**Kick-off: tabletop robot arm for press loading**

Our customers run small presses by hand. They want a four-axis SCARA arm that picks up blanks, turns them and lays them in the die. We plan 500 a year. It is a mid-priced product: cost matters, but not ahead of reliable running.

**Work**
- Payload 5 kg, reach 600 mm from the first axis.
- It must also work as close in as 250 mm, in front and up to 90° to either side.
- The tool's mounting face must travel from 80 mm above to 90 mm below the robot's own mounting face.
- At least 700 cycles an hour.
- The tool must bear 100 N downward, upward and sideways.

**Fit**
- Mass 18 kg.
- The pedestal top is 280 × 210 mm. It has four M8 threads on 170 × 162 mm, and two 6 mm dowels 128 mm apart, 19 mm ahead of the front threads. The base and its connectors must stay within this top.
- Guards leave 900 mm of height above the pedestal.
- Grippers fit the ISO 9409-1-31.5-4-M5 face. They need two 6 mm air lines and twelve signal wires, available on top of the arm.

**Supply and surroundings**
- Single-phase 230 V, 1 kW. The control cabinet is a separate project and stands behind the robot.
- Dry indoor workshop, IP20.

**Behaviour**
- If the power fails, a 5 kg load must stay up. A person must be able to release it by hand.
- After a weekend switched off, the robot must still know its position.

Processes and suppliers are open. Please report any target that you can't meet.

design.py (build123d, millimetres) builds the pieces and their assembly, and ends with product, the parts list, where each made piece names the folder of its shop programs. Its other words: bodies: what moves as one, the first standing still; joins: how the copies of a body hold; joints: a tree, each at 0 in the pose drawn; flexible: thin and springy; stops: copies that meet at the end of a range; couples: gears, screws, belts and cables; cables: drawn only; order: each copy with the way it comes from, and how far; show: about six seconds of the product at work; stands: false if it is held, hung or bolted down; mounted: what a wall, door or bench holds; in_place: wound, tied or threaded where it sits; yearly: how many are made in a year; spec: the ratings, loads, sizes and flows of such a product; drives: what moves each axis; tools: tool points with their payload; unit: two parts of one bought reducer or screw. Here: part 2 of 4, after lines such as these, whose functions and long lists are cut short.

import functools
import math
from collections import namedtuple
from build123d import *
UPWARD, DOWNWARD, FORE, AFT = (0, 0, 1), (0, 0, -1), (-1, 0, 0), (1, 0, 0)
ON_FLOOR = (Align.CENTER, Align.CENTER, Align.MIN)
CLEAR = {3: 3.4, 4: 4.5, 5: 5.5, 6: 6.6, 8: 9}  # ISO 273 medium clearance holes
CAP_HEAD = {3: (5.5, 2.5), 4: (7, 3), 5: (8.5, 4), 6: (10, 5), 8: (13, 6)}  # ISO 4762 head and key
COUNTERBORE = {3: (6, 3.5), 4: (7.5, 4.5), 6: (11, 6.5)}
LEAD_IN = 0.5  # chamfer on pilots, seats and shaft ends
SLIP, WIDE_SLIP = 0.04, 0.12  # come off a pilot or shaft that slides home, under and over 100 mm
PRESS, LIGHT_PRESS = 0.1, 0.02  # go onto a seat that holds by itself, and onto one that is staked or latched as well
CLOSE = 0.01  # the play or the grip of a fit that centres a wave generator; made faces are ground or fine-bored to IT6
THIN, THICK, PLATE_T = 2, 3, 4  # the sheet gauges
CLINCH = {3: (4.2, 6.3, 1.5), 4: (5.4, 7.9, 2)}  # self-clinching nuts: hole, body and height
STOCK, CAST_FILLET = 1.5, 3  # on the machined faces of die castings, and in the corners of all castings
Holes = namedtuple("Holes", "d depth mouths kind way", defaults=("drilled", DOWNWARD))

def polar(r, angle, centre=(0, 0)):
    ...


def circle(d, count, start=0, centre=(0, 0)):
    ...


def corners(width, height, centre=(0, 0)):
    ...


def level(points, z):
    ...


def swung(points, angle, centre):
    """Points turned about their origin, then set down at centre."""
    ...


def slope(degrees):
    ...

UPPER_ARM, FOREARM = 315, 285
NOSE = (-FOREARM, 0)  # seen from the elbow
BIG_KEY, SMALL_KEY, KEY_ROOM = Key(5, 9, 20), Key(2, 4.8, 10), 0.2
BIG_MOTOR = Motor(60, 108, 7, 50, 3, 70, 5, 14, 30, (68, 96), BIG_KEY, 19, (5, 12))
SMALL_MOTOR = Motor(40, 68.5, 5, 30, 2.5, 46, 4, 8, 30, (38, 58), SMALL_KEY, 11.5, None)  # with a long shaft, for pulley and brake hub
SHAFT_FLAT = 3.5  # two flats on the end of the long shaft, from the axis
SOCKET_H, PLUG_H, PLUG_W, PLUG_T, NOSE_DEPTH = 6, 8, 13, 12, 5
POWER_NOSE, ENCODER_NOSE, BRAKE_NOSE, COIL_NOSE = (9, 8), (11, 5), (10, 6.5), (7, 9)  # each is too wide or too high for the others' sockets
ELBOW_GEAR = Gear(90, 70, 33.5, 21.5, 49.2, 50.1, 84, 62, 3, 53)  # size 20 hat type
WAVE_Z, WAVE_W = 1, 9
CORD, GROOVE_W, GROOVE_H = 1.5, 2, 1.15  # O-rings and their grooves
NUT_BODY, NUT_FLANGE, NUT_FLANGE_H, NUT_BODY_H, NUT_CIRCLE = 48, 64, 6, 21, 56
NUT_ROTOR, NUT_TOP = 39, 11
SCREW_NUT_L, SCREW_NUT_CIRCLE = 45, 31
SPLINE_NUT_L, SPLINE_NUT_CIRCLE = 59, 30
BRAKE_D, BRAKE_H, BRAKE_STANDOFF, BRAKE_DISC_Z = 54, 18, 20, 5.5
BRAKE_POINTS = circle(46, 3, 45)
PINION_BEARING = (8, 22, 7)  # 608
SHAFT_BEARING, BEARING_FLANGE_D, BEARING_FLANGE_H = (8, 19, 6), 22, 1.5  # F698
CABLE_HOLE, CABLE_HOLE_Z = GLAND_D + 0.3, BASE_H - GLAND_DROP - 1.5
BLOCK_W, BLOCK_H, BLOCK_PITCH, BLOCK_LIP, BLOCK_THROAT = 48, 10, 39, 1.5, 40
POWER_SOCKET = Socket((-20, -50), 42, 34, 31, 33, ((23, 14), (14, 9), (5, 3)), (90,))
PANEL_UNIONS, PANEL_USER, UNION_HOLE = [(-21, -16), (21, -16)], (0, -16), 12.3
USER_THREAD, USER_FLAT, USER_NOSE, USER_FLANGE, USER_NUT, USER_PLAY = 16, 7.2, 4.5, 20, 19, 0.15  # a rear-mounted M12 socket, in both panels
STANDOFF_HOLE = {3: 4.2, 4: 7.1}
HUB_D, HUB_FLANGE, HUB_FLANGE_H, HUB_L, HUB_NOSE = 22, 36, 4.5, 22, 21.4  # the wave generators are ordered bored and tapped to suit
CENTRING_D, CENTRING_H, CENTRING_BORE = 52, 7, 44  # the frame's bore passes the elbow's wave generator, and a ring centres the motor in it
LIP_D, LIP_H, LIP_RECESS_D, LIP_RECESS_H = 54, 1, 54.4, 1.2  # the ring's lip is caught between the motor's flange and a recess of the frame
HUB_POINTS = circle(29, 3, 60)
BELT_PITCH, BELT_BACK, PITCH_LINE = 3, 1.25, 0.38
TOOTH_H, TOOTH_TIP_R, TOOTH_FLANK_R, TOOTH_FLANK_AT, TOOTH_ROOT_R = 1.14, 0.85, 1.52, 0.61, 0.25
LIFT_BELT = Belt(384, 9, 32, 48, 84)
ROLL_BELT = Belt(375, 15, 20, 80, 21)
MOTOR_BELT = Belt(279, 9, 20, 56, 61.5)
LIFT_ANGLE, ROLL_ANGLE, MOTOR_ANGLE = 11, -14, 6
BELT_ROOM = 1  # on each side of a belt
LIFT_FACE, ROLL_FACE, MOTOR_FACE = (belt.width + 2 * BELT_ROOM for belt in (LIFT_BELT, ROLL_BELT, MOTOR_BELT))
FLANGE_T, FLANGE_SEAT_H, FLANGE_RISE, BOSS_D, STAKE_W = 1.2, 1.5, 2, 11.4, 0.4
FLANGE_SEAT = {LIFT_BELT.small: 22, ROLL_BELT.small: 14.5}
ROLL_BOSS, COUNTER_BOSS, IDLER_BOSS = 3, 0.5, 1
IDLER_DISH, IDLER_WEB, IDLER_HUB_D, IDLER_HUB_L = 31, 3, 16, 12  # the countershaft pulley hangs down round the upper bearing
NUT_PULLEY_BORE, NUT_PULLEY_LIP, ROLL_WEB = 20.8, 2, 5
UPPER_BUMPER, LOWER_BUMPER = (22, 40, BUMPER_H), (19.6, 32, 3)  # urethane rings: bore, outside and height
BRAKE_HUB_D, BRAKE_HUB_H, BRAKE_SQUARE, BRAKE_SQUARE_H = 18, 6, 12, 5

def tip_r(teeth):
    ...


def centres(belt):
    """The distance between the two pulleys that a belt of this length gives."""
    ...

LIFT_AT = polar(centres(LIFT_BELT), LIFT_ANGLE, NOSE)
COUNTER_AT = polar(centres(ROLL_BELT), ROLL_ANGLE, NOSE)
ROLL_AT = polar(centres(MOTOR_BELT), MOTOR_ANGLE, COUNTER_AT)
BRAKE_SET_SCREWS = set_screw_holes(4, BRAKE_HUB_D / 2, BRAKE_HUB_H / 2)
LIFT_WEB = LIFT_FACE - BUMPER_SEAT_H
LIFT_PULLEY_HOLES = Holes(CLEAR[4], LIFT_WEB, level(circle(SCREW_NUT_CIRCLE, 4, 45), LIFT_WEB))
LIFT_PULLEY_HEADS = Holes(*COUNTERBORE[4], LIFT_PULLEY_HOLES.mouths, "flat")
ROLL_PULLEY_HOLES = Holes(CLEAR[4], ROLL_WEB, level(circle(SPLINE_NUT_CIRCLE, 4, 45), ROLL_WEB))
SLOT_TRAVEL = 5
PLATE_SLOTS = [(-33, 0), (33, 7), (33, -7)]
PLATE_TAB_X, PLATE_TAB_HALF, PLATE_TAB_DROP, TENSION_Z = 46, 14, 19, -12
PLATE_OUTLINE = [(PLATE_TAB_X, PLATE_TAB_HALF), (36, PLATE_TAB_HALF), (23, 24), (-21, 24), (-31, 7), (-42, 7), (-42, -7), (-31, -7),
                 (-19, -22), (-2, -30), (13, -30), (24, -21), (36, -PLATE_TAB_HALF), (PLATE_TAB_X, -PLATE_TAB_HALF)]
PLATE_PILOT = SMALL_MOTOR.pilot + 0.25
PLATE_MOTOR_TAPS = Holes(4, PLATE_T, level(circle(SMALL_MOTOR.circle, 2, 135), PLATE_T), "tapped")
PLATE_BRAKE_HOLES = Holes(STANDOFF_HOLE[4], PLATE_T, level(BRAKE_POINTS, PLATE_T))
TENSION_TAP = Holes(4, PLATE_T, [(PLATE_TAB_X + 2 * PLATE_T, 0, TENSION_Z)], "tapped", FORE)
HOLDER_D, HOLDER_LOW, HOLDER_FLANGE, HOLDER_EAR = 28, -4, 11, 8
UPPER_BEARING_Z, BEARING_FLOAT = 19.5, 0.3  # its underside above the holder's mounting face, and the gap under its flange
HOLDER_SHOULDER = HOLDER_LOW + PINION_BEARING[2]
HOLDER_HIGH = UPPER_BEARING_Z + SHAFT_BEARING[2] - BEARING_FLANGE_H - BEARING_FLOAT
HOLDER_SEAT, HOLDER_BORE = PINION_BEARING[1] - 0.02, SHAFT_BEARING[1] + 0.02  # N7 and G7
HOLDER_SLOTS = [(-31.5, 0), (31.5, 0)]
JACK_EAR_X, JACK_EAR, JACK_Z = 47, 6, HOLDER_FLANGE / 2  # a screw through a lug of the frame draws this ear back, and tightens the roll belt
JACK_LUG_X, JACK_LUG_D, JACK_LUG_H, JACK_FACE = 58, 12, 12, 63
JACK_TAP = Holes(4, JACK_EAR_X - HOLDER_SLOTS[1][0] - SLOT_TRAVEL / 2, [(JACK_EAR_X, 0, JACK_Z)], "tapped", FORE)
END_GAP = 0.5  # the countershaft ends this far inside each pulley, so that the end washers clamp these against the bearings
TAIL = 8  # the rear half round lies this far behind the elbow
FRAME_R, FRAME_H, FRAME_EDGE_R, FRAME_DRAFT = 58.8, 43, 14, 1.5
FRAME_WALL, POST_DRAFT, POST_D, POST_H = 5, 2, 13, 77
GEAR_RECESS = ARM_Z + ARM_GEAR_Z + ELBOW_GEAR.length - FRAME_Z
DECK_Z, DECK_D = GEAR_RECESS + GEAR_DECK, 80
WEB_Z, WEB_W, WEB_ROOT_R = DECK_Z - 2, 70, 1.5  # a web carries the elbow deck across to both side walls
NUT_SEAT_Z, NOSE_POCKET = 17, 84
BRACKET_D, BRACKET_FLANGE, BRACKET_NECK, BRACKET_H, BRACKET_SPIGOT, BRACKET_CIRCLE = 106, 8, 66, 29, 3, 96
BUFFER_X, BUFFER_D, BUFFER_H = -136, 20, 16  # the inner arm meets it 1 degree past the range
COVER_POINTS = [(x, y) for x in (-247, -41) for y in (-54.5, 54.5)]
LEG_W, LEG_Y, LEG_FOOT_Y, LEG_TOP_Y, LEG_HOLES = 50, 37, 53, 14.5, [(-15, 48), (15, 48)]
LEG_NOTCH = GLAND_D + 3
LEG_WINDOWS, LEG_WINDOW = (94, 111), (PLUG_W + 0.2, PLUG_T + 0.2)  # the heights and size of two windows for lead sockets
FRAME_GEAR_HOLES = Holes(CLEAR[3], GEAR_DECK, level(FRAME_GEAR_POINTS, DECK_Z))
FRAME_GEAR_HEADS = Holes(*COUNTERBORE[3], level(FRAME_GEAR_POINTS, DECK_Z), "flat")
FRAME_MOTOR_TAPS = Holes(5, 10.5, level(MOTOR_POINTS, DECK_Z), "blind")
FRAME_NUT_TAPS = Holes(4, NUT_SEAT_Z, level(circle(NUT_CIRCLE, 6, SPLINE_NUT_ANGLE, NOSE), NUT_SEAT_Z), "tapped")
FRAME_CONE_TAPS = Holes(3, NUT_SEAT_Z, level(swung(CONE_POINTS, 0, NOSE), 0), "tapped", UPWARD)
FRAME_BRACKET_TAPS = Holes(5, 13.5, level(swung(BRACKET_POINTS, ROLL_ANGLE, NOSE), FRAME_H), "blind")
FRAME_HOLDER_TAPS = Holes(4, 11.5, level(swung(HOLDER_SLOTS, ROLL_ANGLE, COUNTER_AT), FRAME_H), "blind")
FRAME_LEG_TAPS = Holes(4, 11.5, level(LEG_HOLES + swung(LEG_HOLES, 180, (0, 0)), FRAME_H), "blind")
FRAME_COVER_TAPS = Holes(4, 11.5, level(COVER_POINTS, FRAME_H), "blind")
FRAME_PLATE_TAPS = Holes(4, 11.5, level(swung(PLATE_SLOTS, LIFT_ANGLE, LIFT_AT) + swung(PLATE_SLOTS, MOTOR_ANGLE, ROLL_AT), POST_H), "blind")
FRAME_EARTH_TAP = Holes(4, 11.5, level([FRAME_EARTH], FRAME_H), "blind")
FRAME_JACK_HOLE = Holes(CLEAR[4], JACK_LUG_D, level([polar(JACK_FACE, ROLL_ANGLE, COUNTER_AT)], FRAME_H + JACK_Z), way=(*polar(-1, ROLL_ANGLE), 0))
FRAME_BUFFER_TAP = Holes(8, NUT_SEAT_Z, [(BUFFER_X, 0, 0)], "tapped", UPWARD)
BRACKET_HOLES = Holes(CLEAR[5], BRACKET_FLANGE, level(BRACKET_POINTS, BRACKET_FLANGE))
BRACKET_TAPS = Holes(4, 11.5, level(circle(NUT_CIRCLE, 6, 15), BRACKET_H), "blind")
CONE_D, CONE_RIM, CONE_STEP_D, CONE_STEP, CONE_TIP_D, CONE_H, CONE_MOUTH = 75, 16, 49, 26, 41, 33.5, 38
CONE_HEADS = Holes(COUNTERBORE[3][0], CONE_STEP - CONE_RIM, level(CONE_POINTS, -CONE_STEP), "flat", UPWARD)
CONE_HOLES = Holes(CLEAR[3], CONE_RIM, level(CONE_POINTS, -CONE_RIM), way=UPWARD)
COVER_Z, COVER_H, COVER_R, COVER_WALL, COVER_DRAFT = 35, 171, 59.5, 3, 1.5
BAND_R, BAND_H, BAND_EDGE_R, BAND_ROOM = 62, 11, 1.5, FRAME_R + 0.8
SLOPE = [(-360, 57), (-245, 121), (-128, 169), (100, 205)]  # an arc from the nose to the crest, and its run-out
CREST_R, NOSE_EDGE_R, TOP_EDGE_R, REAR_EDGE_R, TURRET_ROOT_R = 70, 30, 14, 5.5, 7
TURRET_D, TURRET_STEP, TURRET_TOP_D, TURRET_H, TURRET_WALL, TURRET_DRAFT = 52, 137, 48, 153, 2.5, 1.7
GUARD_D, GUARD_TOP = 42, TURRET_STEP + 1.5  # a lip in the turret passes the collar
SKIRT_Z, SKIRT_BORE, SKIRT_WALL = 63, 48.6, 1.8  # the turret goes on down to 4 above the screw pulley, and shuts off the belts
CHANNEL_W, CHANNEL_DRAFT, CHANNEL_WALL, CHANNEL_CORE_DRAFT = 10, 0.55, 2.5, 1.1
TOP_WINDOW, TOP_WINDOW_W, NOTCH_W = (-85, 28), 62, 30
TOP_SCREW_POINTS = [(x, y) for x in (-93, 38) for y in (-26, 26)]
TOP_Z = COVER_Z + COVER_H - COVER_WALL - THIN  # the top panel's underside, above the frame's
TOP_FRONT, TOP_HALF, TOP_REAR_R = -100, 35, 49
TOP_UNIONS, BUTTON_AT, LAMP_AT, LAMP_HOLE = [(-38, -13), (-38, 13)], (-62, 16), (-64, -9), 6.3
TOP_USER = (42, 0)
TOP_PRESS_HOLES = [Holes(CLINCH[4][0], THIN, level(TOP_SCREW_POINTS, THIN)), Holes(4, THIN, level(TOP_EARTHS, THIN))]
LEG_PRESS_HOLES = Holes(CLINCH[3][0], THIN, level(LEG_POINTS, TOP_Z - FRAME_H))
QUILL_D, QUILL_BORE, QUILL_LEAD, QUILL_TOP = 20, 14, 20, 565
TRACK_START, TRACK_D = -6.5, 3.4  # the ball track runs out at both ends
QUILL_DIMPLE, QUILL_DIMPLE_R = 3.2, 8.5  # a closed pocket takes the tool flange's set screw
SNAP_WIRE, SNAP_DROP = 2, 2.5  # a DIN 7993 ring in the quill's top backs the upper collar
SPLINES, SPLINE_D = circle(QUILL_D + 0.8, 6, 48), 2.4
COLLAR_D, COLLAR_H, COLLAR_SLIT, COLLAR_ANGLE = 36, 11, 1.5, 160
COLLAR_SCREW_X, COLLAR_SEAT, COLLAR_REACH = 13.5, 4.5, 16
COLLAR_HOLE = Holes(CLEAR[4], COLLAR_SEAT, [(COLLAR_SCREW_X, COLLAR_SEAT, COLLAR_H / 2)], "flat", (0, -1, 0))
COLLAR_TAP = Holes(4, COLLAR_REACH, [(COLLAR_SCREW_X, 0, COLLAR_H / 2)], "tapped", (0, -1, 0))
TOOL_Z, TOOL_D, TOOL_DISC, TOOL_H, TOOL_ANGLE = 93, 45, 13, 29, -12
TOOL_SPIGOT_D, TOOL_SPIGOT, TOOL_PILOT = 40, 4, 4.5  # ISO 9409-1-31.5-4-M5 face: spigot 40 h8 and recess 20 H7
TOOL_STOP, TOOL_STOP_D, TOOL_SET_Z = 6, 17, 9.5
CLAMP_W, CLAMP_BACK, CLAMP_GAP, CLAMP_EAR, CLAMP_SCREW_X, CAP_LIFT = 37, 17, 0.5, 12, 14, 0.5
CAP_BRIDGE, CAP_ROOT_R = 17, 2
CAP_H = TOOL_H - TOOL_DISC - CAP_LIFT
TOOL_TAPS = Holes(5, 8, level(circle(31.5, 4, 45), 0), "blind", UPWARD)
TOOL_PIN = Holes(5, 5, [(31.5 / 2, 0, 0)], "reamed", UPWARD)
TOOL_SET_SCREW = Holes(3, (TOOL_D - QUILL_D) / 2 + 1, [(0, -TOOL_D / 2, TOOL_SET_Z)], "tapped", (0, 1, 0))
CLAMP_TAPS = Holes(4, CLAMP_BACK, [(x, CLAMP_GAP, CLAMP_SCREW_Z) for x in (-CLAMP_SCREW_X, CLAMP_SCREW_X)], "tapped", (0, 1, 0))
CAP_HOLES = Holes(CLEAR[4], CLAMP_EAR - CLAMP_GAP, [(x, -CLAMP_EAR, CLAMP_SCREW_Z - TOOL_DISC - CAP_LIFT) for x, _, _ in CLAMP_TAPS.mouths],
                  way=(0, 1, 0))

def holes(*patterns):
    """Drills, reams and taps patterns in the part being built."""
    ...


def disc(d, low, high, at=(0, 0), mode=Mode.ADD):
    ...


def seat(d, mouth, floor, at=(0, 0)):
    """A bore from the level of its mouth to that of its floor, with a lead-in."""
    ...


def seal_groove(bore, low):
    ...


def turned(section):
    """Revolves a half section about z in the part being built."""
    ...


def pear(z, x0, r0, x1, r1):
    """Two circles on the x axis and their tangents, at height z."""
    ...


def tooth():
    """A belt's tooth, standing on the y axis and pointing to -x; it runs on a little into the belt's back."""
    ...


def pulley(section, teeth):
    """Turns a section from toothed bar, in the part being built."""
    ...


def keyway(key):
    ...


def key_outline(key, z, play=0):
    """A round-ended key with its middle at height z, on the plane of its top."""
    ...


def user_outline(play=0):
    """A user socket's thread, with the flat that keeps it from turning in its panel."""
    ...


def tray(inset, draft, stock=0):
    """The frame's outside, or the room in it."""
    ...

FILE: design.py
def post(at, top, stock, length=0, angle=0, d=POST_D):
    """A drafted post or rib with a round root, standing on the frame's floor."""
    top, d = top + stock, d - 2 * stock * slope(POST_DRAFT)
    with BuildPart(mode=Mode.PRIVATE) as part:
        with BuildSketch(Plane.XY.offset(FRAME_WALL - 1)):
            Rectangle(200, 200)
        extrude(amount=1)
        with BuildSketch(Plane.XY.offset(top)):
            SlotCenterToCenter(length, d) if length else Circle(d / 2)
        extrude(amount=FRAME_WALL - top, taper=-POST_DRAFT)
        fillet([e for e in part.edges().filter_by_position(Axis.Z, FRAME_WALL, FRAME_WALL) if e.length < 199 or e.is_closed], CAST_FILLET)
        split(bisect_by=Plane.XY.offset(FRAME_WALL), keep=Keep.TOP)
    return Location((*at, 0), angle) * part.part


@functools.cache
def frame_posts(stock=0):
    """The posts under the two motor plates, and the lug for the roll belt's jack screw."""
    (front, _), (rear, half), _ = PLATE_SLOTS
    plates = ((LIFT_AT, LIFT_ANGLE), (ROLL_AT, MOTOR_ANGLE))
    posts = [post(polar(x, angle, at), POST_H, stock, length, angle + 90) for at, angle in plates for x, length in ((front, 0), (rear, 2 * half))]
    return [*posts, post(polar(JACK_LUG_X, ROLL_ANGLE, COUNTER_AT), FRAME_H + JACK_LUG_H, 0, d=JACK_LUG_D)]


@functools.cache
def frame_room(stock=0):
    """The hollow between the frame's walls, decks, bosses and ribs."""
    bosses = [post((0, 0), DECK_Z, stock, d=DECK_D), post(NOSE, NUT_SEAT_Z + STOCK, 0, d=2 * FRAME_R - 4),
              post((BUFFER_X, -8), NUT_SEAT_Z, 0, 14, 90, 16), post((0, 0), WEB_Z, 0, 2 * (FRAME_R - FRAME_WALL), 90, WEB_W)]
    bosses += [post((x - 4, 0.8 * y), NUT_SEAT_Z + STOCK, 0, d=2 * POST_D) for x, y in COVER_POINTS[:2]]
    bosses += [post(polar(BRACKET_CIRCLE / 2 + 3, angle, NOSE), FRAME_H, stock, 6, angle, POST_D + 1)
               for angle in range(ROLL_ANGLE, ROLL_ANGLE + 360, 90)]
    bosses += [post((x, y), FRAME_H, stock) for x, y, _ in FRAME_COVER_TAPS.mouths + FRAME_HOLDER_TAPS.mouths + FRAME_EARTH_TAP.mouths]
    bosses += [post((x, y * 1.1), FRAME_H, stock, abs(y) * 0.2, 90, POST_D - 1) for x, y, _ in FRAME_LEG_TAPS.mouths]
    with BuildPart() as room:
        add(tray(FRAME_WALL, POST_DRAFT, stock))
        for boss in bosses:
            add(boss, mode=Mode.SUBTRACT)
        on_web = room.edges().filter_by_position(Axis.Z, WEB_Z, WEB_Z)  # the roots of the deck and of the leg bosses are rounded
        fillet([e for e in on_web if abs(e.center().X) < WEB_W / 3 and abs(e.center().Y) < FRAME_R - FRAME_WALL - 2], WEB_ROOT_R)
    return room.part


def make_outer_frame():
    with BuildPart() as frame:
        add(tray(0, FRAME_DRAFT))
        add(frame_room(), mode=Mode.SUBTRACT)
        add(frame_posts())
        seat(ELBOW_GEAR.pilot, 0, GEAR_RECESS)
        disc(LIP_RECESS_D, DECK_Z - LIP_RECESS_H, DECK_Z, mode=Mode.SUBTRACT)
        seat(CENTRING_D, DECK_Z - LIP_RECESS_H, 0)
        seat(NOSE_POCKET, FRAME_H, NUT_SEAT_Z, NOSE)
        seat(NUT_BODY, NUT_SEAT_Z, 0, NOSE)
        with Locations(Location((*polar(JACK_FACE, ROLL_ANGLE, COUNTER_AT), FRAME_H), ROLL_ANGLE)):
            Box(JACK_LUG_D / 2, JACK_LUG_D, JACK_LUG_H, align=(Align.MIN, Align.CENTER, Align.MIN), mode=Mode.SUBTRACT)
        holes(FRAME_GEAR_HOLES, FRAME_GEAR_HEADS, FRAME_MOTOR_TAPS, FRAME_NUT_TAPS, FRAME_CONE_TAPS, FRAME_JACK_HOLE)
        holes(FRAME_BRACKET_TAPS, FRAME_HOLDER_TAPS, FRAME_LEG_TAPS, FRAME_COVER_TAPS, FRAME_PLATE_TAPS, FRAME_EARTH_TAP, FRAME_BUFFER_TAP)
    return frame.part


NUT_COVER = [(CONE_MOUTH, -CONE_H), (CONE_TIP_D, -CONE_H), (CONE_STEP_D, 3 - CONE_H), (CONE_STEP_D, -CONE_STEP), (CONE_STEP_D + 4, -CONE_STEP),
             (CONE_D - 3, -CONE_RIM - 3), (CONE_D, -CONE_RIM), (CONE_D, 0), (NUT_BODY + 0.2, 0, LEAD_IN), (NUT_BODY + 0.2, -18), (CONE_MOUTH, -24)]


def make_nut_cover():
    """Screwed on from below, so that it comes off for greasing."""
    with BuildPart() as cone:
        turned(NUT_COVER)
        holes(CONE_HEADS, CONE_HOLES)
    return cone.part


NUT_BRACKET = [(NOSE_POCKET - 8, -BRACKET_SPIGOT), (NOSE_POCKET - SLIP, -BRACKET_SPIGOT, LEAD_IN), (NOSE_POCKET - SLIP, 0),
               (BRACKET_D, 0, LEAD_IN), (BRACKET_D, BRACKET_FLANGE, LEAD_IN), (BRACKET_NECK + 4, BRACKET_FLANGE),
               (BRACKET_NECK, BRACKET_FLANGE + 2), (BRACKET_NECK, BRACKET_H, LEAD_IN), (NUT_BODY, BRACKET_H, LEAD_IN), (NUT_BODY, 2),
               (NOSE_POCKET - 8, 2)]


def make_nut_bracket():
    with BuildPart() as bracket:
        turned(NUT_BRACKET)
        holes(BRACKET_HOLES, BRACKET_TAPS)
    return bracket.part


def plate_face():
    """The flat part of a motor plate, up to the bend of its tab."""
    with BuildSketch(mode=Mode.PRIVATE) as face:
        Polygon(*PLATE_OUTLINE, align=None)
        fillet([v for v in face.vertices() if v.X < PLATE_TAB_X], 4)
        Circle(PLATE_PILOT / 2, mode=Mode.SUBTRACT)
        with Locations(*PLATE_SLOTS):
            SlotCenterToCenter(SLOT_TRAVEL, CLEAR[4], mode=Mode.SUBTRACT)
    return face.sketch


def make_motor_plate():
    """Slides on its slots; a screw in the tab pushes on the rear post and tightens the belt."""
    with BuildPart() as plate:
        extrude(plate_face(), PLATE_T, dir=UPWARD)
        with BuildSketch(Plane.XZ):
            with Locations((PLATE_TAB_X, -PLATE_T)):
                Circle(2 * PLATE_T)
                Circle(PLATE_T, mode=Mode.SUBTRACT)
                Rectangle(20, 20, align=Align.MIN, mode=Mode.INTERSECT)
            with Locations((PLATE_TAB_X + PLATE_T, -PLATE_TAB_DROP)):
                Rectangle(PLATE_T, PLATE_TAB_DROP - PLATE_T, align=Align.MIN)
        extrude(amount=PLATE_TAB_HALF, both=True)
        holes(PLATE_MOTOR_TAPS, PLATE_BRAKE_HOLES, TENSION_TAP)
    return plate.part


def holder_outline():
    with BuildSketch(mode=Mode.PRIVATE) as outline:
        add(pear(0, HOLDER_SLOTS[0][0] - SLOT_TRAVEL / 2, HOLDER_EAR, 0, HOLDER_D / 2 + 1))
        add(pear(0, 0, HOLDER_D / 2 + 1, JACK_EAR_X - JACK_EAR, JACK_EAR))
    return outline.sketch


def holder_slots():
    with BuildSketch(mode=Mode.PRIVATE) as slots:
        with Locations(*HOLDER_SLOTS):
            SlotCenterToCenter(SLOT_TRAVEL, CLEAR[4])
    return slots.sketch


def make_countershaft_holder():
    with BuildPart() as holder:
        extrude(holder_outline(), HOLDER_FLANGE, dir=UPWARD)
        disc(HOLDER_D, HOLDER_LOW, HOLDER_HIGH)
        seat(HOLDER_SEAT, HOLDER_LOW, HOLDER_SHOULDER)
        seat(HOLDER_BORE, HOLDER_HIGH, HOLDER_SHOULDER)
        extrude(holder_slots(), HOLDER_FLANGE, mode=Mode.SUBTRACT)
        holes(JACK_TAP)
    return holder.part


COUNTER_COLLAR = UPPER_BEARING_Z - HOLDER_SHOULDER
COUNTER_LOW = PINION_BEARING[2] + ROLL_FACE + 2 * (FLANGE_SEAT_H + COUNTER_BOSS) - END_GAP  # its ends, from its collar
COUNTER_HIGH = SHAFT_BEARING[2] + IDLER_HUB_L - END_GAP
COUNTER_SEAT, COUNTER_END = SHAFT_BEARING[0] + 0.006, SHAFT_BEARING[0] - 0.02  # k5 and f7
COUNTERSHAFT = [(0, -COUNTER_LOW), (COUNTER_END, -COUNTER_LOW, LEAD_IN), (COUNTER_END, -PINION_BEARING[2]),
                (COUNTER_SEAT, -PINION_BEARING[2]), (COUNTER_SEAT, 0), (BOSS_D, 0), (BOSS_D, COUNTER_COLLAR), (COUNTER_SEAT, COUNTER_COLLAR),
                (COUNTER_SEAT, COUNTER_COLLAR + SHAFT_BEARING[2]), (COUNTER_END, COUNTER_COLLAR + SHAFT_BEARING[2]),
                (COUNTER_END, COUNTER_COLLAR + COUNTER_HIGH, LEAD_IN), (0, COUNTER_COLLAR + COUNTER_HIGH)]
COUNTER_KEYS = [(END_GAP - COUNTER_LOW - PINION_BEARING[2]) / 2, COUNTER_COLLAR + (SHAFT_BEARING[2] + COUNTER_HIGH) / 2]
COUNTER_TAPS = [Holes(3, 9, [(0, 0, -COUNTER_LOW)], "blind", UPWARD), Holes(3, 9, [(0, 0, COUNTER_COLLAR + COUNTER_HIGH)], "blind")]


def make_countershaft():
    with BuildPart() as shaft:
        turned(COUNTERSHAFT)
        for z in COUNTER_KEYS:
            extrude(key_outline(SMALL_KEY, z), -SMALL_KEY.w, mode=Mode.SUBTRACT)
        holes(*COUNTER_TAPS)
    return shaft.part


def flanged_pulley(teeth, face, boss, staked):
    """The section of a small pulley: a seat for a flange on each side, and a boss that clears it.
    A ring punch stakes the seat's edge out over the flange."""
    step, tip, end = FLANGE_SEAT[teeth] + LIGHT_PRESS, 2 * tip_r(teeth), -FLANGE_SEAT_H
    groove = [(step - 2.4, end), (step - 1.5, -FLANGE_T), (step - 0.6, end)]
    bead = [*groove, (step + 2 * STAKE_W, end), (step + 2 * STAKE_W, -FLANGE_T), (step, -FLANGE_T)]
    low = [(SMALL_MOTOR.shaft, end - boss, 0.3), *([(BOSS_D, end - boss), (BOSS_D, end)] if boss else []), *(bead if staked else [(step, end)]),
           (step, 0), (tip, 0)]
    return low + [(d, face - z, *edge) for d, z, *edge in low[::-1]]


LIFT_PULLEY = functools.partial(flanged_pulley, LIFT_BELT.small, LIFT_FACE, 0)
ROLL_PULLEY = functools.partial(flanged_pulley, MOTOR_BELT.small, MOTOR_FACE, ROLL_BOSS)
COUNTER_PULLEY = functools.partial(flanged_pulley, ROLL_BELT.small, ROLL_FACE, COUNTER_BOSS)


def make_lift_motor_pulley(staked=True):
    """Keyed on the motor's shaft, with retaining compound."""
    with BuildPart() as part:
        pulley(LIFT_PULLEY(staked), LIFT_BELT.small)
        keyway(SMALL_KEY)
    return part.part


def make_roll_pinion(staked=True):
    """Keyed on the motor's shaft, with retaining compound, flush with its end."""
    with BuildPart() as part:
        pulley(ROLL_PULLEY(staked), MOTOR_BELT.small)
        keyway(SMALL_KEY)
    return part.part


def make_counter_pinion(staked=True):
    with BuildPart() as part:
        pulley(COUNTER_PULLEY(staked), ROLL_BELT.small)
        keyway(SMALL_KEY)
    return part.part


def pulley_flange(teeth):
    """The section of a flange; its rim is bevelled to lead the belt in."""
    tip, rim = 2 * tip_r(teeth), 2 * (tip_r(teeth) + FLANGE_RISE)
    return [(FLANGE_SEAT[teeth], 0, 0.2), (tip + 2, 0), (rim, 0.4), (rim, FLANGE_T), (FLANGE_SEAT[teeth], FLANGE_T)]


def make_lift_flange():
    with BuildPart() as flange:
        turned(pulley_flange(LIFT_BELT.small))
    return flange.part


def make_roll_flange():
    with BuildPart() as flange:
        turned(pulley_flange(ROLL_BELT.small))
    return flange.part


IDLER_TIP, SCREW_TIP, SPLINE_TIP = (2 * tip_r(belt.large) for belt in (MOTOR_BELT, LIFT_BELT, ROLL_BELT))
IDLER_LOW = MOTOR_BELT.z - BELT_ROOM - FRAME_H - UPPER_BEARING_Z - SHAFT_BEARING[2]
IDLER_OUTSIDE = [(IDLER_TIP, IDLER_LOW), (IDLER_TIP, IDLER_BOSS + IDLER_WEB), (IDLER_HUB_D, IDLER_BOSS + IDLER_WEB),
                 (IDLER_HUB_D, IDLER_HUB_L, LEAD_IN), (SHAFT_BEARING[0], IDLER_HUB_L, 0.3)]
IDLER_PULLEY = [(SHAFT_BEARING[0], 0, 0.3), (BOSS_D, 0), (BOSS_D, IDLER_BOSS), (IDLER_DISH, IDLER_BOSS), (IDLER_DISH, IDLER_LOW), *IDLER_OUTSIDE]


def make_countershaft_pulley():
    """Its boss bears on the upper bearing's inner ring, at z = 0."""
    with BuildPart() as part:
        pulley(IDLER_PULLEY, MOTOR_BELT.large)
        keyway(SMALL_KEY)
    return part.part


# A lip centres each of the two nut pulleys on its rotor. The spline pulley's rim hangs down round the nut's flange.
NUT_PILOT = [(NUT_PULLEY_BORE, 0), (NUT_ROTOR, 0), (NUT_ROTOR, -NUT_PULLEY_LIP, LEAD_IN)]
SCREW_LIP, BUMPER_SEAT, SPLINE_DISH = NUT_ROTOR + 3.5, UPPER_BUMPER[1] - 0.3, NUT_FLANGE + 2
SPLINE_LOW = ROLL_BELT.z - BELT_ROOM - NUT_SEAT_Z - NUT_TOP
SCREW_PULLEY = [*NUT_PILOT, (SCREW_LIP, -NUT_PULLEY_LIP), (SCREW_LIP, 0), (SCREW_TIP, 0), (SCREW_TIP, LIFT_FACE), (BUMPER_SEAT, LIFT_FACE, LEAD_IN),
                (BUMPER_SEAT, LIFT_WEB), (NUT_PULLEY_BORE, LIFT_WEB, 0.3)]
SPLINE_PULLEY = [*NUT_PILOT, (SPLINE_DISH, -NUT_PULLEY_LIP), (SPLINE_DISH, SPLINE_LOW), (SPLINE_TIP, SPLINE_LOW),
                 (SPLINE_TIP, SPLINE_LOW + ROLL_FACE), (SPLINE_DISH, SPLINE_LOW + ROLL_FACE), (SPLINE_DISH, ROLL_WEB),
                 (NUT_PULLEY_BORE, ROLL_WEB, 0.3)]


def make_screw_pulley():
    with BuildPart() as part:
        pulley(SCREW_PULLEY, LIFT_BELT.large)
        holes(LIFT_PULLEY_HOLES, LIFT_PULLEY_HEADS)
    return part.part


def make_spline_pulley():
    with BuildPart() as part:
        pulley(SPLINE_PULLEY, ROLL_BELT.large)
        holes(ROLL_PULLEY_HOLES)
    return part.part


BRAKE_HUB = [(SMALL_MOTOR.shaft, 0, 0.3), (BRAKE_HUB_D, 0, 0.3), (BRAKE_HUB_D, BRAKE_HUB_H), (BRAKE_HUB_D - 2, BRAKE_HUB_H),
             (BRAKE_HUB_D - 2, BRAKE_HUB_H + BRAKE_SQUARE_H, LEAD_IN), (SMALL_MOTOR.shaft, BRAKE_HUB_H + BRAKE_SQUARE_H, 0.3)]


def brake_square(play):
    with BuildSketch(mode=Mode.PRIVATE) as square:
        Rectangle(BRAKE_SQUARE + play, BRAKE_SQUARE + play, rotation=45)
    return square.sketch


def make_brake_hub():
    with BuildPart() as hub:
        turned(BRAKE_HUB)
        with BuildSketch(Plane.XY.offset(BRAKE_HUB_H)):
            Circle(BRAKE_HUB_D)
            add(brake_square(0), mode=Mode.SUBTRACT)
        extrude(amount=BRAKE_SQUARE_H, mode=Mode.SUBTRACT)
        holes(*BRAKE_SET_SCREWS)
    return hub.part


LEG_H, LEG_CORNER = TOP_Z - FRAME_H, 5


def make_support_leg():
    """Two of them carry the top panel over the elbow motor, and the sockets at which the harness ends."""
    with BuildPart() as leg:
        with BuildSketch(Plane.YZ) as section:
            Polygon((LEG_FOOT_Y, 0), (LEG_FOOT_Y, THIN), (LEG_Y, THIN), (LEG_Y, LEG_H), (LEG_TOP_Y, LEG_H), (LEG_TOP_Y, LEG_H - THIN),
                    (LEG_Y - THIN, LEG_H - THIN), (LEG_Y - THIN, 0), align=None)
            for y, z, r in ((LEG_Y, THIN, THIN), (LEG_Y - THIN, 0, 2 * THIN), (LEG_Y, LEG_H, 2 * THIN), (LEG_Y - THIN, LEG_H - THIN, THIN)):
                fillet(section.vertices().sort_by_distance((y, z, 0))[0], r)
        extrude(amount=LEG_W / 2, both=True)
        fillet(leg.edges().filter_by(Axis.Z).group_by(Axis.Y)[-1], LEG_CORNER)
        disc(LEG_NOTCH, LEG_H - THIN, LEG_H, mode=Mode.SUBTRACT)
        with Locations(*[(0, LEG_Y, z) for z in LEG_WINDOWS]):
            Box(LEG_WINDOW[0], 3 * THIN, LEG_WINDOW[1], mode=Mode.SUBTRACT)
        holes(Holes(CLEAR[4], THIN, level(LEG_HOLES, THIN)), LEG_PRESS_HOLES)
    return leg.part


def make_top_panel():
    rear = TAIL + math.sqrt(TOP_REAR_R**2 - TOP_HALF**2)
    with BuildPart() as panel:
        with BuildSketch() as face:
            with BuildLine():
                Polyline((rear, TOP_HALF), (TOP_FRONT, TOP_HALF), (TOP_FRONT, -TOP_HALF), (rear, -TOP_HALF))
                ThreePointArc((rear, -TOP_HALF), (TAIL + TOP_REAR_R, 0), (rear, TOP_HALF))
            make_face()
            fillet(face.vertices(), 8)
            for d, points in ((CABLE_HOLE, [(0, 0)]), (UNION_HOLE, [*TOP_UNIONS, BUTTON_AT]), (LAMP_HOLE, [LAMP_AT]),
                              (CLEAR[3], corners(BLOCK_PITCH, BLOCK_PITCH))):
                with Locations(*points):
                    Circle(d / 2, mode=Mode.SUBTRACT)
            with Locations(TOP_USER):
                add(user_outline(USER_PLAY), mode=Mode.SUBTRACT)
        extrude(amount=THIN, dir=UPWARD)
        holes(*TOP_PRESS_HOLES)
    return panel.part


# ================================================================ cover
def cover_half_width(z, inset):
    return COVER_R - inset - (z - BAND_H) * slope(COVER_DRAFT)

def cover_hull(inset):
    """The cover's main form, inset by a wall: drafted sides, a slope to the nose, and a flat top with round edges."""
    low, top = BAND_H / 2, COVER_H - inset
    plan = pear(low, -FOREARM, cover_half_width(low, inset), TAIL, cover_half_width(low, inset))
    nose, middle, crest, tail = [(x, z - inset * lean) for (x, z), lean in zip(SLOPE, (1.15, 1.12, 1.05, 1))]
    with BuildPart() as edges:
        with BuildSketch(Plane.YZ) as section:
            foot, head = cover_half_width(0, inset) + 0.06, cover_half_width(top, inset) + 0.06
            Polygon((-foot, 0), (foot, 0), (head, top), (-head, top), align=None)
            fillet(section.vertices().group_by(Axis.Y)[-1], TOP_EDGE_R - inset)
        extrude(amount=400, both=True)
    with BuildPart() as rear:
        extrude(plan, top - low, dir=UPWARD, taper=COVER_DRAFT)
        fillet(rear.edges().group_by(Axis.Z)[-1], REAR_EDGE_R - inset)
    with BuildPart() as corner:
        with Locations((0, 0, 100)):
            Box(100, 200, 100, align=(Align.MIN, Align.CENTER, Align.MIN))
        add(rear.part, mode=Mode.SUBTRACT)
    with BuildPart() as hull:
        extrude(plan, 300, dir=UPWARD, taper=COVER_DRAFT)
        with BuildSketch(Plane.XZ) as side:
            with BuildLine():
                ThreePointArc(nose, middle, crest)
                Polyline(crest, tail, (tail[0], 400), (nose[0], 400), nose)
            make_face()
            fillet(side.vertices().sort_by_distance((*crest, 0))[0], CREST_R - inset)
        extrude(amount=100, both=True, mode=Mode.SUBTRACT)
        fillet([edge for edge in hull.edges() if edge.bounding_box().min.Z > 2 * BAND_H], NOSE_EDGE_R - inset)
        add(edges.part, mode=Mode.INTERSECT)
        add(corner.part, mode=Mode.SUBTRACT)
        foot = TURRET_D / 2 - inset + 77 * slope(TURRET_DRAFT)
        with Locations((*NOSE, TURRET_STEP - 77)):
            Cone(foot, TURRET_D / 2 - inset, 77 - inset / 2, align=ON_FLOOR)
        fillet(hull.edges(Select.NEW), TURRET_ROOT_R + inset)
    return hull.part


def channels(width, low, draft):
    """The four upright channels down to the cover's screws."""
    foot, head = width / 2, width / 2 + COVER_H * slope(draft)
    with BuildPart(mode=Mode.PRIVATE) as channel:
        Cone(foot, head, COVER_H, align=ON_FLOOR, rotation=(0, 0, 90))
        with BuildSketch(Plane.XZ):
            Polygon((-foot, 0), (foot, 0), (head, COVER_H), (-head, COVER_H), align=None)
        extrude(amount=-20)
    return [Location((x, y, low), 0 if y > 0 else 180) * channel.part for x, y in COVER_POINTS]


@functools.cache
def cover_skin():
    with BuildPart() as skin:
        extrude(pear(0, -FOREARM, BAND_R, TAIL, BAND_R), BAND_H, dir=UPWARD, taper=1)
        fillet(skin.edges().group_by(Axis.Z)[-1], BAND_EDGE_R)
        add(cover_hull(0))
        add(channels(CHANNEL_W, BAND_H, CHANNEL_DRAFT), mode=Mode.SUBTRACT)
        with Locations((*NOSE, TURRET_STEP)):
            Cone(TURRET_TOP_D / 2 + 0.3, TURRET_TOP_D / 2, TURRET_H - TURRET_STEP, align=ON_FLOOR)
    return skin.part


@functools.cache
def cover_room():
    shelf = FRAME_H - COVER_Z
    with BuildPart() as room:
        add(cover_hull(COVER_WALL))
        skirt, bore, rise = SKIRT_BORE / 2 + SKIRT_WALL, SKIRT_BORE / 2, TURRET_STEP - COVER_WALL / 2 - SKIRT_Z
        with Locations((*NOSE, SKIRT_Z)):
            Cone(skirt, skirt + rise * slope(CHANNEL_DRAFT), rise + 1, align=ON_FLOOR, mode=Mode.SUBTRACT)
            Cone(bore, bore - rise * slope(1), rise, align=ON_FLOOR)
        add(channels(CHANNEL_W + 2 * CHANNEL_WALL, shelf - 4, CHANNEL_CORE_DRAFT), mode=Mode.SUBTRACT)
        extrude(pear(0, -FOREARM, BAND_ROOM, TAIL, BAND_ROOM), shelf, dir=UPWARD, taper=1)
        with Locations((*NOSE, GUARD_TOP - 4)):
            Cone(GUARD_D / 2 + 0.1, GUARD_D / 2, 4, align=ON_FLOOR)
    return room.part


@functools.cache
def cover_openings():
    """The window over the top panel, through which the cover slides up the conduit; a notch; the turret's mouth; eight screw holes."""
    with BuildPart() as openings:
        with BuildSketch(Plane.XY.offset(COVER_H - COVER_WALL - 0.5)):
            with Locations((sum(TOP_WINDOW) / 2, 0)):
                RectangleRounded(TOP_WINDOW[1] - TOP_WINDOW[0], TOP_WINDOW_W, 4)
            with Locations(*TOP_SCREW_POINTS):
                Circle(CLEAR[4] / 2)
        extrude(amount=6, taper=-3)
        with BuildSketch(Plane.XY.offset(COVER_H - REAR_EDGE_R - 0.5)):
            Rectangle(80, NOTCH_W, align=(Align.MIN, Align.CENTER))
        extrude(amount=10, taper=-3)
        with Locations((*NOSE, GUARD_TOP)):
            Cone(TURRET_TOP_D / 2 - TURRET_WALL - 0.3, TURRET_TOP_D / 2 - TURRET_WALL, TURRET_H - GUARD_TOP, align=ON_FLOOR)
        with Locations(*level(COVER_POINTS, FRAME_H - COVER_Z - 0.5)):
            Cone(CLEAR[4] / 2, CLEAR[4] / 2 + 0.1, 4, align=ON_FLOOR)
    return openings.part


def make_cover():
    with BuildPart() as cover:
        add(cover_skin())
        add(cover_room(), mode=Mode.SUBTRACT)
        add(cover_openings(), mode=Mode.SUBTRACT)
    return cover.part


# ================================================================ tool end
SNAP_ROOM, SNAP_SEAT = QUILL_D + SNAP_WIRE + 0.2, COLLAR_H - SNAP_DROP - SNAP_WIRE / math.sqrt(2)  # a 45 degree seat closes the ring in its groove
COLLAR = [(QUILL_D, 0, LEAD_IN), (COLLAR_D, 0, LEAD_IN), (COLLAR_D, COLLAR_H, LEAD_IN), (SNAP_ROOM, COLLAR_H, 0.3),
          (SNAP_ROOM, SNAP_SEAT + (SNAP_ROOM - QUILL_D) / 2), (QUILL_D, SNAP_SEAT)]


def collar_notch():
    """The room for the head of a collar's screw."""
    with BuildSketch(Plane.XZ.offset(-COLLAR_SEAT), mode=Mode.PRIVATE) as notch:
        SlotCenterPoint((COLLAR_D / 2, COLLAR_H / 2), (COLLAR_SCREW_X, COLLAR_H / 2), COUNTERBORE[4][0])
    return notch.sketch


def make_stop_collar():
    with BuildPart() as collar:
        turned(COLLAR)
        extrude(collar_notch(), -COLLAR_REACH, mode=Mode.SUBTRACT)
        holes(COLLAR_HOLE, COLLAR_TAP)
        Box(COLLAR_D, COLLAR_SLIT, COLLAR_H, align=(Align.MIN, Align.CENTER, Align.MIN), mode=Mode.SUBTRACT)
    return collar.part


TOOL_FLANGE = [(QUILL_D, 0, 0.3), (TOOL_SPIGOT_D - 0.02, 0, LEAD_IN), (TOOL_SPIGOT_D - 0.02, TOOL_SPIGOT), (TOOL_D, TOOL_SPIGOT, LEAD_IN),
               (TOOL_D, TOOL_DISC, LEAD_IN), (TOOL_D - 3, TOOL_DISC), (TOOL_D - 3, TOOL_H, LEAD_IN), (QUILL_D, TOOL_H, LEAD_IN), (QUILL_D, TOOL_STOP),
               (TOOL_STOP_D, TOOL_STOP), (TOOL_STOP_D, TOOL_PILOT), (QUILL_D, TOOL_PILOT)]


def clamp_back(z):
    """The half of the clamp that stands on the tool flange."""
    with BuildSketch(Plane.XY.offset(z), mode=Mode.PRIVATE) as half:
        right = [(CLAMP_W / 2, CLAMP_GAP), (CLAMP_W / 2, CLAMP_BACK - 7.5), (QUILL_D / 2, CLAMP_BACK)]
        Polygon(*right, *[(-x, y) for x, y in right[::-1]], align=None)
    return half.sketch


def make_tool_flange():
    with BuildPart() as flange:
        turned(TOOL_FLANGE)
        with BuildSketch(Plane.XY.offset(TOOL_DISC)):
            Circle(TOOL_D)
            add(clamp_back(0), mode=Mode.SUBTRACT)
        extrude(amount=TOOL_H, mode=Mode.SUBTRACT)
        holes(TOOL_TAPS, TOOL_PIN, TOOL_SET_SCREW, CLAMP_TAPS)
    return flange.part


CAP_ROOT = (CAP_BRIDGE / 2, -CLAMP_EAR)
CAP_SIDE = [(CLAMP_W / 2, -CLAMP_GAP), (CLAMP_W / 2, -CLAMP_EAR), CAP_ROOT, (CAP_BRIDGE / 2, -CLAMP_BACK)]


def cap_outline(right):
    with BuildSketch(mode=Mode.PRIVATE) as half:
        Polygon(*[(-x, y) for x, y in right], *right[::-1], align=None)
        Circle(QUILL_D / 2, mode=Mode.SUBTRACT)
    return half.sketch


def make_flange_cap():
    """Steel, and 5.5 thick at the roots of its ears; its two screws are tightened to 3 N m."""
    with BuildPart() as cap:
        extrude(cap_outline(CAP_SIDE), CAP_H, dir=UPWARD)
        fillet([cap.edges().sort_by_distance((side * CAP_ROOT[0], CAP_ROOT[1], CAP_H / 2))[0] for side in (-1, 1)], CAP_ROOT_R)
        holes(CAP_HOLES)
    return cap.part


# ================================================================ bought: fasteners, seals and bearings
def hexagon(across, low, high, mode=Mode.ADD):
    with BuildSketch(Plane.XY.offset(low), mode=Mode.PRIVATE) as outline:
        RegularPolygon(across / 2, 6, major_radius=False)
    extrude(outline.sketch, high - low, dir=UPWARD, mode=mode)


@functools.cache
def make_screw(standard, d, length):
    """Cap, button, countersunk, hexagon or set screw; the shank points to -z."""
    head, key = CAP_HEAD[d]
    shank = [(0, -length), (d, -length, min(0.12 * d, 0.6))]
    with BuildPart() as screw:
        if standard == "ISO4762":
            turned([*shank, (d, 0), (head, 0), (head, d, 0.08 * d), (0, d)])
            hexagon(key, 0.45 * d, d, Mode.SUBTRACT)
        elif standard == "ISO7380":
            turned([*shank, (d, 0), (1.9 * d, 0), (1.9 * d, 0.08 * d), (1.72 * d, 0.22 * d), (0.8 * d, 0.55 * d), (0, 0.55 * d)])
            hexagon(key - 0.5, 0.2 * d, d, Mode.SUBTRACT)
        elif standard == "ISO10642":
            turned([*shank, (d, -0.62 * d), (2.24 * d, 0), (0, 0)])
            hexagon(key - 0.5, -0.44 * d, 0, Mode.SUBTRACT)
        elif standard == "ISO4017":
            turned([*shank, (d, 0), (0, 0)])
            hexagon(head, 0, 0.7 * d)
        else:
            turned([*shank, (d, 0), (0, 0)])
            hexagon(d / 2, -0.39 * length, 0, Mode.SUBTRACT)
    return screw.part


@functools.cache
def make_nut(d, across, height):
    with BuildPart() as nut:
        hexagon(across, 0, height)
        disc(d, 0, height, mode=Mode.SUBTRACT)
    return nut.part


@functools.cache
def make_standoff(d, length):
    with BuildPart() as standoff:
        turned([(d, 0), (STANDOFF_HOLE[d], 0), (STANDOFF_HOLE[d], length), (d, length)])
    return standoff.part


@functools.cache
def make_washer(bore, outside, height):
    with BuildPart() as washer:
        turned([(bore, 0), (outside, 0), (outside, height), (bore, height)])
    return washer.part


@functools.cache
def make_clinch_nut(d):
    hole, body, height = CLINCH[d]
    with BuildPart() as nut:
        turned([(d, -0.9), (hole, -0.9), (hole, 0), (body, 0), (body, height), (d, height)])
    return nut.part


@functools.cache
def make_earth_stud():
    with BuildPart() as stud:
        turned([(0, 0), (4, 0), (4, 12, 0.48), (0, 12)])
    return stud.part


@functools.cache
def make_o_ring(bore):
    with BuildPart() as ring:
        Torus((bore + CORD) / 2, CORD / 2)
    return ring.part


def make_circlip():
    with BuildPart() as ring:
        Torus(QUILL_D / 2, SNAP_WIRE / 2)
        Box(QUILL_D, 3, 2 * SNAP_WIRE, align=(Align.MIN, Align.CENTER, Align.CENTER), mode=Mode.SUBTRACT)
    return ring.part


@functools.cache
def make_key():
    """A tight fit in its seat and its hub, because the torque reverses."""
    with BuildPart() as key:
        extrude(key_outline(SMALL_KEY, 0, -LIGHT_PRESS), -SMALL_KEY.w)
    return key.part


@functools.cache
def make_bearing_ring(bearing, outer):
    bore, outside, width = bearing
    split, neck = bore + 0.32 * (outside - bore), width - BEARING_FLANGE_H
    top = [(outside, neck), (BEARING_FLANGE_D, neck), (BEARING_FLANGE_D, width)] if bearing is SHAFT_BEARING else [(outside, width, 0.3)]
    with BuildPart() as ring:
        turned([(split + 0.1, 0), (outside, 0, 0.3), *top, (split + 0.1, width)] if outer
               else [(bore, 0, 0.3), (split, 0), (split, width), (bore, width, 0.3)])
    return ring.part


# ================================================================ bought: drives
def plug_nose(plane, nose, grip=0):
    """The keyed section of a plug."""
    with BuildSketch(plane, mode=Mode.PRIVATE) as section:
        wide, high = (nose[0] + grip) / 2, nose[1] / 2
        Polygon((-wide, -high), (wide, -high), (wide, high - 2), (wide - 2, high), (-wide, high), align=None)
    return section.sketch


def motor_sockets(motor):
    """The mouths of a motor's power and encoder sockets, and of its brake's if it has one."""
    return [(motor.side / 2 + SOCKET_H, y, -s) for y, s in zip((7, -7, 7), motor.sockets)]


def rotor_core(motor, gap):
    d = motor.side * 0.45 + gap
    return d, -0.62 * motor.length - gap / 2, -2 * motor.flange + gap / 2


@functools.cache
def make_motor_stator(motor):
    """A servo motor's case with its absolute encoder; the shaft points to +z."""
    points, cap = circle(motor.circle, 4, 45), -0.78 * motor.length
    with BuildPart() as stator:
        with BuildSketch() as face:
            Rectangle(motor.side, motor.side)
            chamfer(face.vertices(), motor.side / 17)
        extrude(amount=-motor.length)
        with BuildSketch(Plane.XY.offset(-motor.flange)):
            with PolarLocations(motor.circle / 2 + 10, 4, 45):
                SlotCenterToCenter(20, CAP_HEAD[motor.screw][0] + 1.5)
        extrude(amount=-motor.length, mode=Mode.SUBTRACT)
        with BuildSketch(Plane.XY.offset(cap)):
            Rectangle(motor.side + 1, motor.side + 1)
            Rectangle(motor.side - 1, motor.side - 1, mode=Mode.SUBTRACT)
        extrude(amount=1, mode=Mode.SUBTRACT)
        disc(motor.pilot - CLOSE, 0, motor.pilot_h)  # the middle of h7
        disc(motor.shaft + 0.1, 0.8 * cap - 8, motor.pilot_h, mode=Mode.SUBTRACT)
        disc(*rotor_core(motor, 0.6), mode=Mode.SUBTRACT)
        holes(Holes(CLEAR[motor.screw], motor.flange, level(points, 0)))
        for mouth, nose in zip(motor_sockets(motor), (POWER_NOSE, ENCODER_NOSE, COIL_NOSE)):
            with Locations(mouth):
                Box(SOCKET_H + 1, PLUG_W, PLUG_T, align=(Align.MAX, Align.CENTER, Align.CENTER))
            extrude(plug_nose(Plane.YZ.shift_origin((0, *mouth[1:])).offset(mouth[0]), nose), -NOSE_DEPTH, mode=Mode.SUBTRACT)
    return stator.part


@functools.cache
def make_motor_rotor(motor):
    core, shaft = rotor_core(motor, 0), motor.shaft - (CLOSE if motor is BIG_MOTOR else 0.02)
    with BuildPart() as rotor:
        turned([(0, core[1] - 6), (shaft, core[1] - 6), (shaft, motor.shaft_l, LEAD_IN), (0, motor.shaft_l)])
        disc(*core)
        extrude(key_outline(motor.key, motor.key_z, 0.02), -motor.key.w)
        if motor.end_tap:
            disc(motor.end_tap[0], motor.shaft_l - motor.end_tap[1], motor.shaft_l, mode=Mode.SUBTRACT)
        else:
            with Locations((0, 0, motor.shaft_l)), PolarLocations(SHAFT_FLAT, 2, 0, 180):
                Box(2, 8, BRAKE_HUB_H + BRAKE_SQUARE_H + 1, align=(Align.MIN, Align.CENTER, Align.MAX), mode=Mode.SUBTRACT)
    return rotor.part


@functools.cache
def make_plug(nose):
    with BuildPart() as plug:
        Box(PLUG_H, PLUG_W, PLUG_T, align=(Align.MIN, Align.CENTER, Align.CENTER))
        chamfer(plug.edges().group_by(Axis.X)[-1], 1)
        extrude(plug_nose(Plane.YZ, nose, LIGHT_PRESS), 0.2 - NOSE_DEPTH)
    return plug.part


LEAD_SOCKET_L, LEAD_SOCKET_LIP = 12, 2


def make_lead_socket(nose):
    """Ends a lead from a motor or the brake, and snaps into a window of a support leg."""
    behind = -LEAD_SOCKET_LIP - THIN - 0.05
    with BuildPart() as socket:
        Box(LEAD_SOCKET_L, PLUG_W, PLUG_T, align=(Align.MAX, Align.CENTER, Align.CENTER))
        Box(LEAD_SOCKET_LIP, PLUG_W + 3, PLUG_T + 3, align=(Align.MAX, Align.CENTER, Align.CENTER))
        with BuildSketch(Plane.XZ):
            Polygon((behind, PLUG_T / 2 + 0.6), (behind - 3, PLUG_T / 2), (behind - 3, -PLUG_T / 2), (behind, -PLUG_T / 2 - 0.6), align=None)
        extrude(amount=2, both=True)
        extrude(plug_nose(Plane.YZ, nose), -NOSE_DEPTH, mode=Mode.SUBTRACT)
    return socket.part


def race(gear, play):
    """The crossed rollers, as a rib on the inner ring."""
    middle = gear.length - gear.ring / 2 - 1.5
    return [(gear.pilot + play, middle - 3.5 - play / 2), (gear.pilot + 7 + play, middle), (gear.pilot + play, middle + 3.5 + play / 2)]


def make_circular_spline(gear):
    """With the inner ring of the gear's bearing; the face toward the motor is z = 0, and its pilot lies in the middle of h6."""
    top, bore, pilot = gear.length - 3.2, gear.wave + 1, gear.pilot - CLOSE
    with BuildPart() as spline:
        turned([(bore, 0), (pilot, 0, LEAD_IN), *race(gear, -CLOSE), (pilot, top), (bore + 3, top), (bore + 3, 12), (bore, 12)])
        seal_groove(gear.seal, 0)
        holes(Holes(gear.screw, 11, level(circle(gear.inner_circle, 16, 11.25), 0), "tapped", UPWARD))
    return spline.part


def make_flexspline(gear):
    """The hat, with the outer ring of the gear's bearing."""
    low, brim, mouth, teeth = gear.length - gear.ring, gear.length - 3, gear.wave + 0.1, WAVE_Z + WAVE_W
    with BuildPart() as hat:
        turned([(mouth, teeth), (mouth, WAVE_Z), (mouth + 0.7, WAVE_Z), (mouth + 0.7, teeth), (gear.cup + 1.2, brim), (gear.pilot + 0.1, brim),
                *race(gear, 0.1)[::-1], (gear.pilot + 0.1, low), (gear.outer - 0.03, low, 0.3), (gear.outer - 0.03, gear.length, LEAD_IN),
                (gear.cup, gear.length, 0.3), (gear.cup, brim)])
        holes(Holes(gear.screw + 0.5, gear.ring, level(circle(gear.outer_circle, 12, 7.5), gear.length)))
    return hat.part


def make_wave_generator(gear):
    low, high, d = WAVE_Z, WAVE_Z + WAVE_W, gear.wave
    with BuildPart() as cam:
        turned([(HUB_D, low), (d - 10, low), (d - 10, low + 1), (d - 3, low + 1), (d - 3, low), (d, low, LEAD_IN), (d, high, LEAD_IN),
                (HUB_D, high, 0.3)])
        holes(Holes(3, WAVE_W, level(HUB_POINTS, high), "tapped"))
    return cam.part


@functools.cache
def make_nut_housing():
    """The support bearing's outer ring on either quill nut; its flange lies on z = 0."""
    bore = NUT_ROTOR + 0.1
    with BuildPart() as housing:
        turned([(bore, -NUT_BODY_H), (NUT_BODY - 0.02, -NUT_BODY_H, LEAD_IN), (NUT_BODY - 0.02, 0), (NUT_FLANGE, 0), (NUT_FLANGE, NUT_FLANGE_H, 0.3),
                (bore, NUT_FLANGE_H), (bore, 0), (bore + 4, -2), (bore + 4, -14), (bore, -16)])
        holes(Holes(CLEAR[4], NUT_FLANGE_H, level(circle(NUT_CIRCLE, 6), NUT_FLANGE_H)))
    return housing.part


def nut_rotor(length, bolt_circle):
    bore, low, d = QUILL_D + 0.06, NUT_TOP - length, NUT_ROTOR - 0.02
    turned([(bore, low, LEAD_IN), (32, low, LEAD_IN), (32, -NUT_BODY_H), (d, -NUT_BODY_H), (d, -15.9), (d + 4, -13.9), (d + 4, -2.1), (d, -0.1),
            (d, NUT_TOP, 0.3), (bore, NUT_TOP)])
    holes(Holes(4, 9, level(circle(bolt_circle, 4, 45), NUT_TOP), "tapped"))


def make_screw_nut():
    with BuildPart() as nut:
        nut_rotor(SCREW_NUT_L, SCREW_NUT_CIRCLE)
    return nut.part


def make_spline_nut():
    with BuildPart() as nut:
        nut_rotor(SPLINE_NUT_L, SPLINE_NUT_CIRCLE)
        for row in SPLINES:  # its rows of balls
            disc(SPLINE_D - 0.06, NUT_TOP - SPLINE_NUT_L + 3, NUT_TOP - 3, row)
    return nut.part


QUILL_Z = TOOL_Z + TOOL_STOP
QUILL_L = QUILL_TOP - QUILL_Z


def make_quill():
    """Ball screw spline shaft: a right-hand ball track and six spline grooves; its ends are machined to order."""
    track_r = QUILL_D / 2 + 0.6
    with BuildPart(mode=Mode.PRIVATE) as track:
        with BuildLine() as path:
            Helix(QUILL_LEAD, QUILL_LEAD, track_r)
        with BuildSketch(Plane.XZ):
            with Locations((track_r, 0)):
                Circle(TRACK_D / 2)
        sweep(path=path.line, is_frenet=True)
    with BuildPart() as quill:
        turned([(QUILL_BORE, 0), (QUILL_D, 0, LEAD_IN), (QUILL_D, QUILL_L, LEAD_IN), (QUILL_BORE, QUILL_L)])
        with BuildSketch():
            with Locations(*SPLINES):
                Circle(SPLINE_D / 2)
        extrude(amount=QUILL_L, mode=Mode.SUBTRACT)
        with Locations((0, 0, QUILL_L - SNAP_DROP)):
            Torus(QUILL_D / 2, SNAP_WIRE / 2 + 0.02, mode=Mode.SUBTRACT)
        holes(Holes(QUILL_DIMPLE, 2, [(*polar(QUILL_DIMPLE_R, TOOL_ANGLE - 90), TOOL_SET_Z - TOOL_STOP)], "flat", (*polar(1, TOOL_ANGLE - 90), 0)))
        turns = [(0, 0, TRACK_START + k * QUILL_LEAD) for k in range(math.ceil((QUILL_L - TRACK_START) / QUILL_LEAD))]
        for alternate in (turns[::2], turns[1::2]):
            with Locations(*alternate):
                add(track.part, mode=Mode.SUBTRACT)
    return quill.part


def make_brake():
    low, high = BRAKE_DISC_Z - 0.1, BRAKE_DISC_Z + 4.1
    with BuildPart() as brake:
        turned([(20, 0), (BRAKE_D, 0), (BRAKE_D, 3), (BRAKE_D - 2, 3), (BRAKE_D - 2, 4), (BRAKE_D, 4), (BRAKE_D, BRAKE_H, 1), (20, BRAKE_H),
                (20, high), (37, high), (37, low), (20, low)])
        holes(Holes(CLEAR[4], BRAKE_H, level(BRAKE_POINTS, BRAKE_H)))
    return brake.part


def make_brake_disc():
    with BuildPart() as part:
        with BuildSketch(Plane.XY.offset(BRAKE_DISC_Z + 0.5)):
            Circle(18)
            add(brake_square(0.1), mode=Mode.SUBTRACT)
        extrude(amount=3.5)
    return part.part


def make_belt(belt):
    """Round the large pulley at the origin and the small one on +x; it has teeth along its free spans only."""
    large, small, apart = tip_r(belt.large), tip_r(belt.small), centres(belt)
    angle, span = math.degrees(math.acos((large - small) / apart)), math.sqrt(apart**2 - (large - small) ** 2)
    first, last = (math.sqrt(2 * r * TOOTH_H) + BELT_PITCH / 2 for r in (large, small))
    with BuildPart() as band:
        extrude(pear(0, 0, large + BELT_BACK, apart, small + BELT_BACK), belt.width, dir=UPWARD)
        extrude(pear(0, 0, large, apart, small), belt.width, dir=UPWARD, mode=Mode.SUBTRACT)
        with BuildSketch():
            for side in (1, -1):
                teeth = [(large, -side * (first + k * BELT_PITCH)) for k in range(int((span - first - last) / BELT_PITCH) + 1)]
                with Locations(*swung(teeth, side * angle, (0, 0))):
                    add(tooth(), rotation=side * angle)
        extrude(amount=belt.width)
    return band.part


BUFFER_SEAT, BUFFER_BORE = 8, 13.5


def make_buffer():
    with BuildPart() as buffer:
        turned([(CLEAR[8], 0), (BUFFER_D, 0), (BUFFER_D, -BUFFER_H, 1), (BUFFER_BORE, -BUFFER_H), (BUFFER_BORE, -BUFFER_SEAT),
                (CLEAR[8], -BUFFER_SEAT)])
    return buffer.part


# ================================================================ bought: sockets, fittings and cells
SOCKET_FLANGE, SOCKET_BACK, UNION_BACK, BUTTON_BACK, LAMP_BACK, USER_BACK = 3, 12, 14, 18, 12, 14
HARNESS_PLUG_D, HARNESS_PLUG_L, HARNESS_NOSE, HARNESS_NOSE_L = 30, 14, 26, 8


def harness_nose(z, grip=0):
    """The harness plug's nose, keyed by a flat."""
    with BuildSketch(Plane.XY.offset(z), mode=Mode.PRIVATE) as nose:
        Circle((HARNESS_NOSE + grip) / 2)
        with Locations((0, HARNESS_NOSE / 2)):
            Rectangle(HARNESS_NOSE, 3, mode=Mode.SUBTRACT)
    return nose.sketch


def make_panel_socket(size):
    """The power socket is a feed-through, and takes the harness plug in its back."""
    bore = size.shell - 4
    with BuildPart() as socket:
        with BuildSketch():
            RectangleRounded(size.flange, size.flange, 3.5)
        extrude(amount=SOCKET_FLANGE)
        turned([(0, -SOCKET_BACK), (size.hole - 0.5, -SOCKET_BACK, 1), (size.hole - 0.5, SOCKET_FLANGE), (size.shell, SOCKET_FLANGE),
                (size.shell, 17, 1), (bore, 17), (bore, 6), (0, 6)])
        with Locations(*level([pin for ring in size.pins for pin in circle(*ring)], 6)):
            Cylinder(0.75, 7, align=ON_FLOOR)
        with Locations(*[Location((*polar(bore / 2 - 0.5, angle), 6), angle) for angle in size.keys]):
            Box(2, 2.5, 11, align=ON_FLOOR)
        if size is POWER_SOCKET:
            extrude(harness_nose(-SOCKET_BACK), HARNESS_NOSE_L, mode=Mode.SUBTRACT)
        holes(Holes(CLEAR[3], SOCKET_FLANGE, level(corners(size.pitch, size.pitch), SOCKET_FLANGE)))
    return socket.part
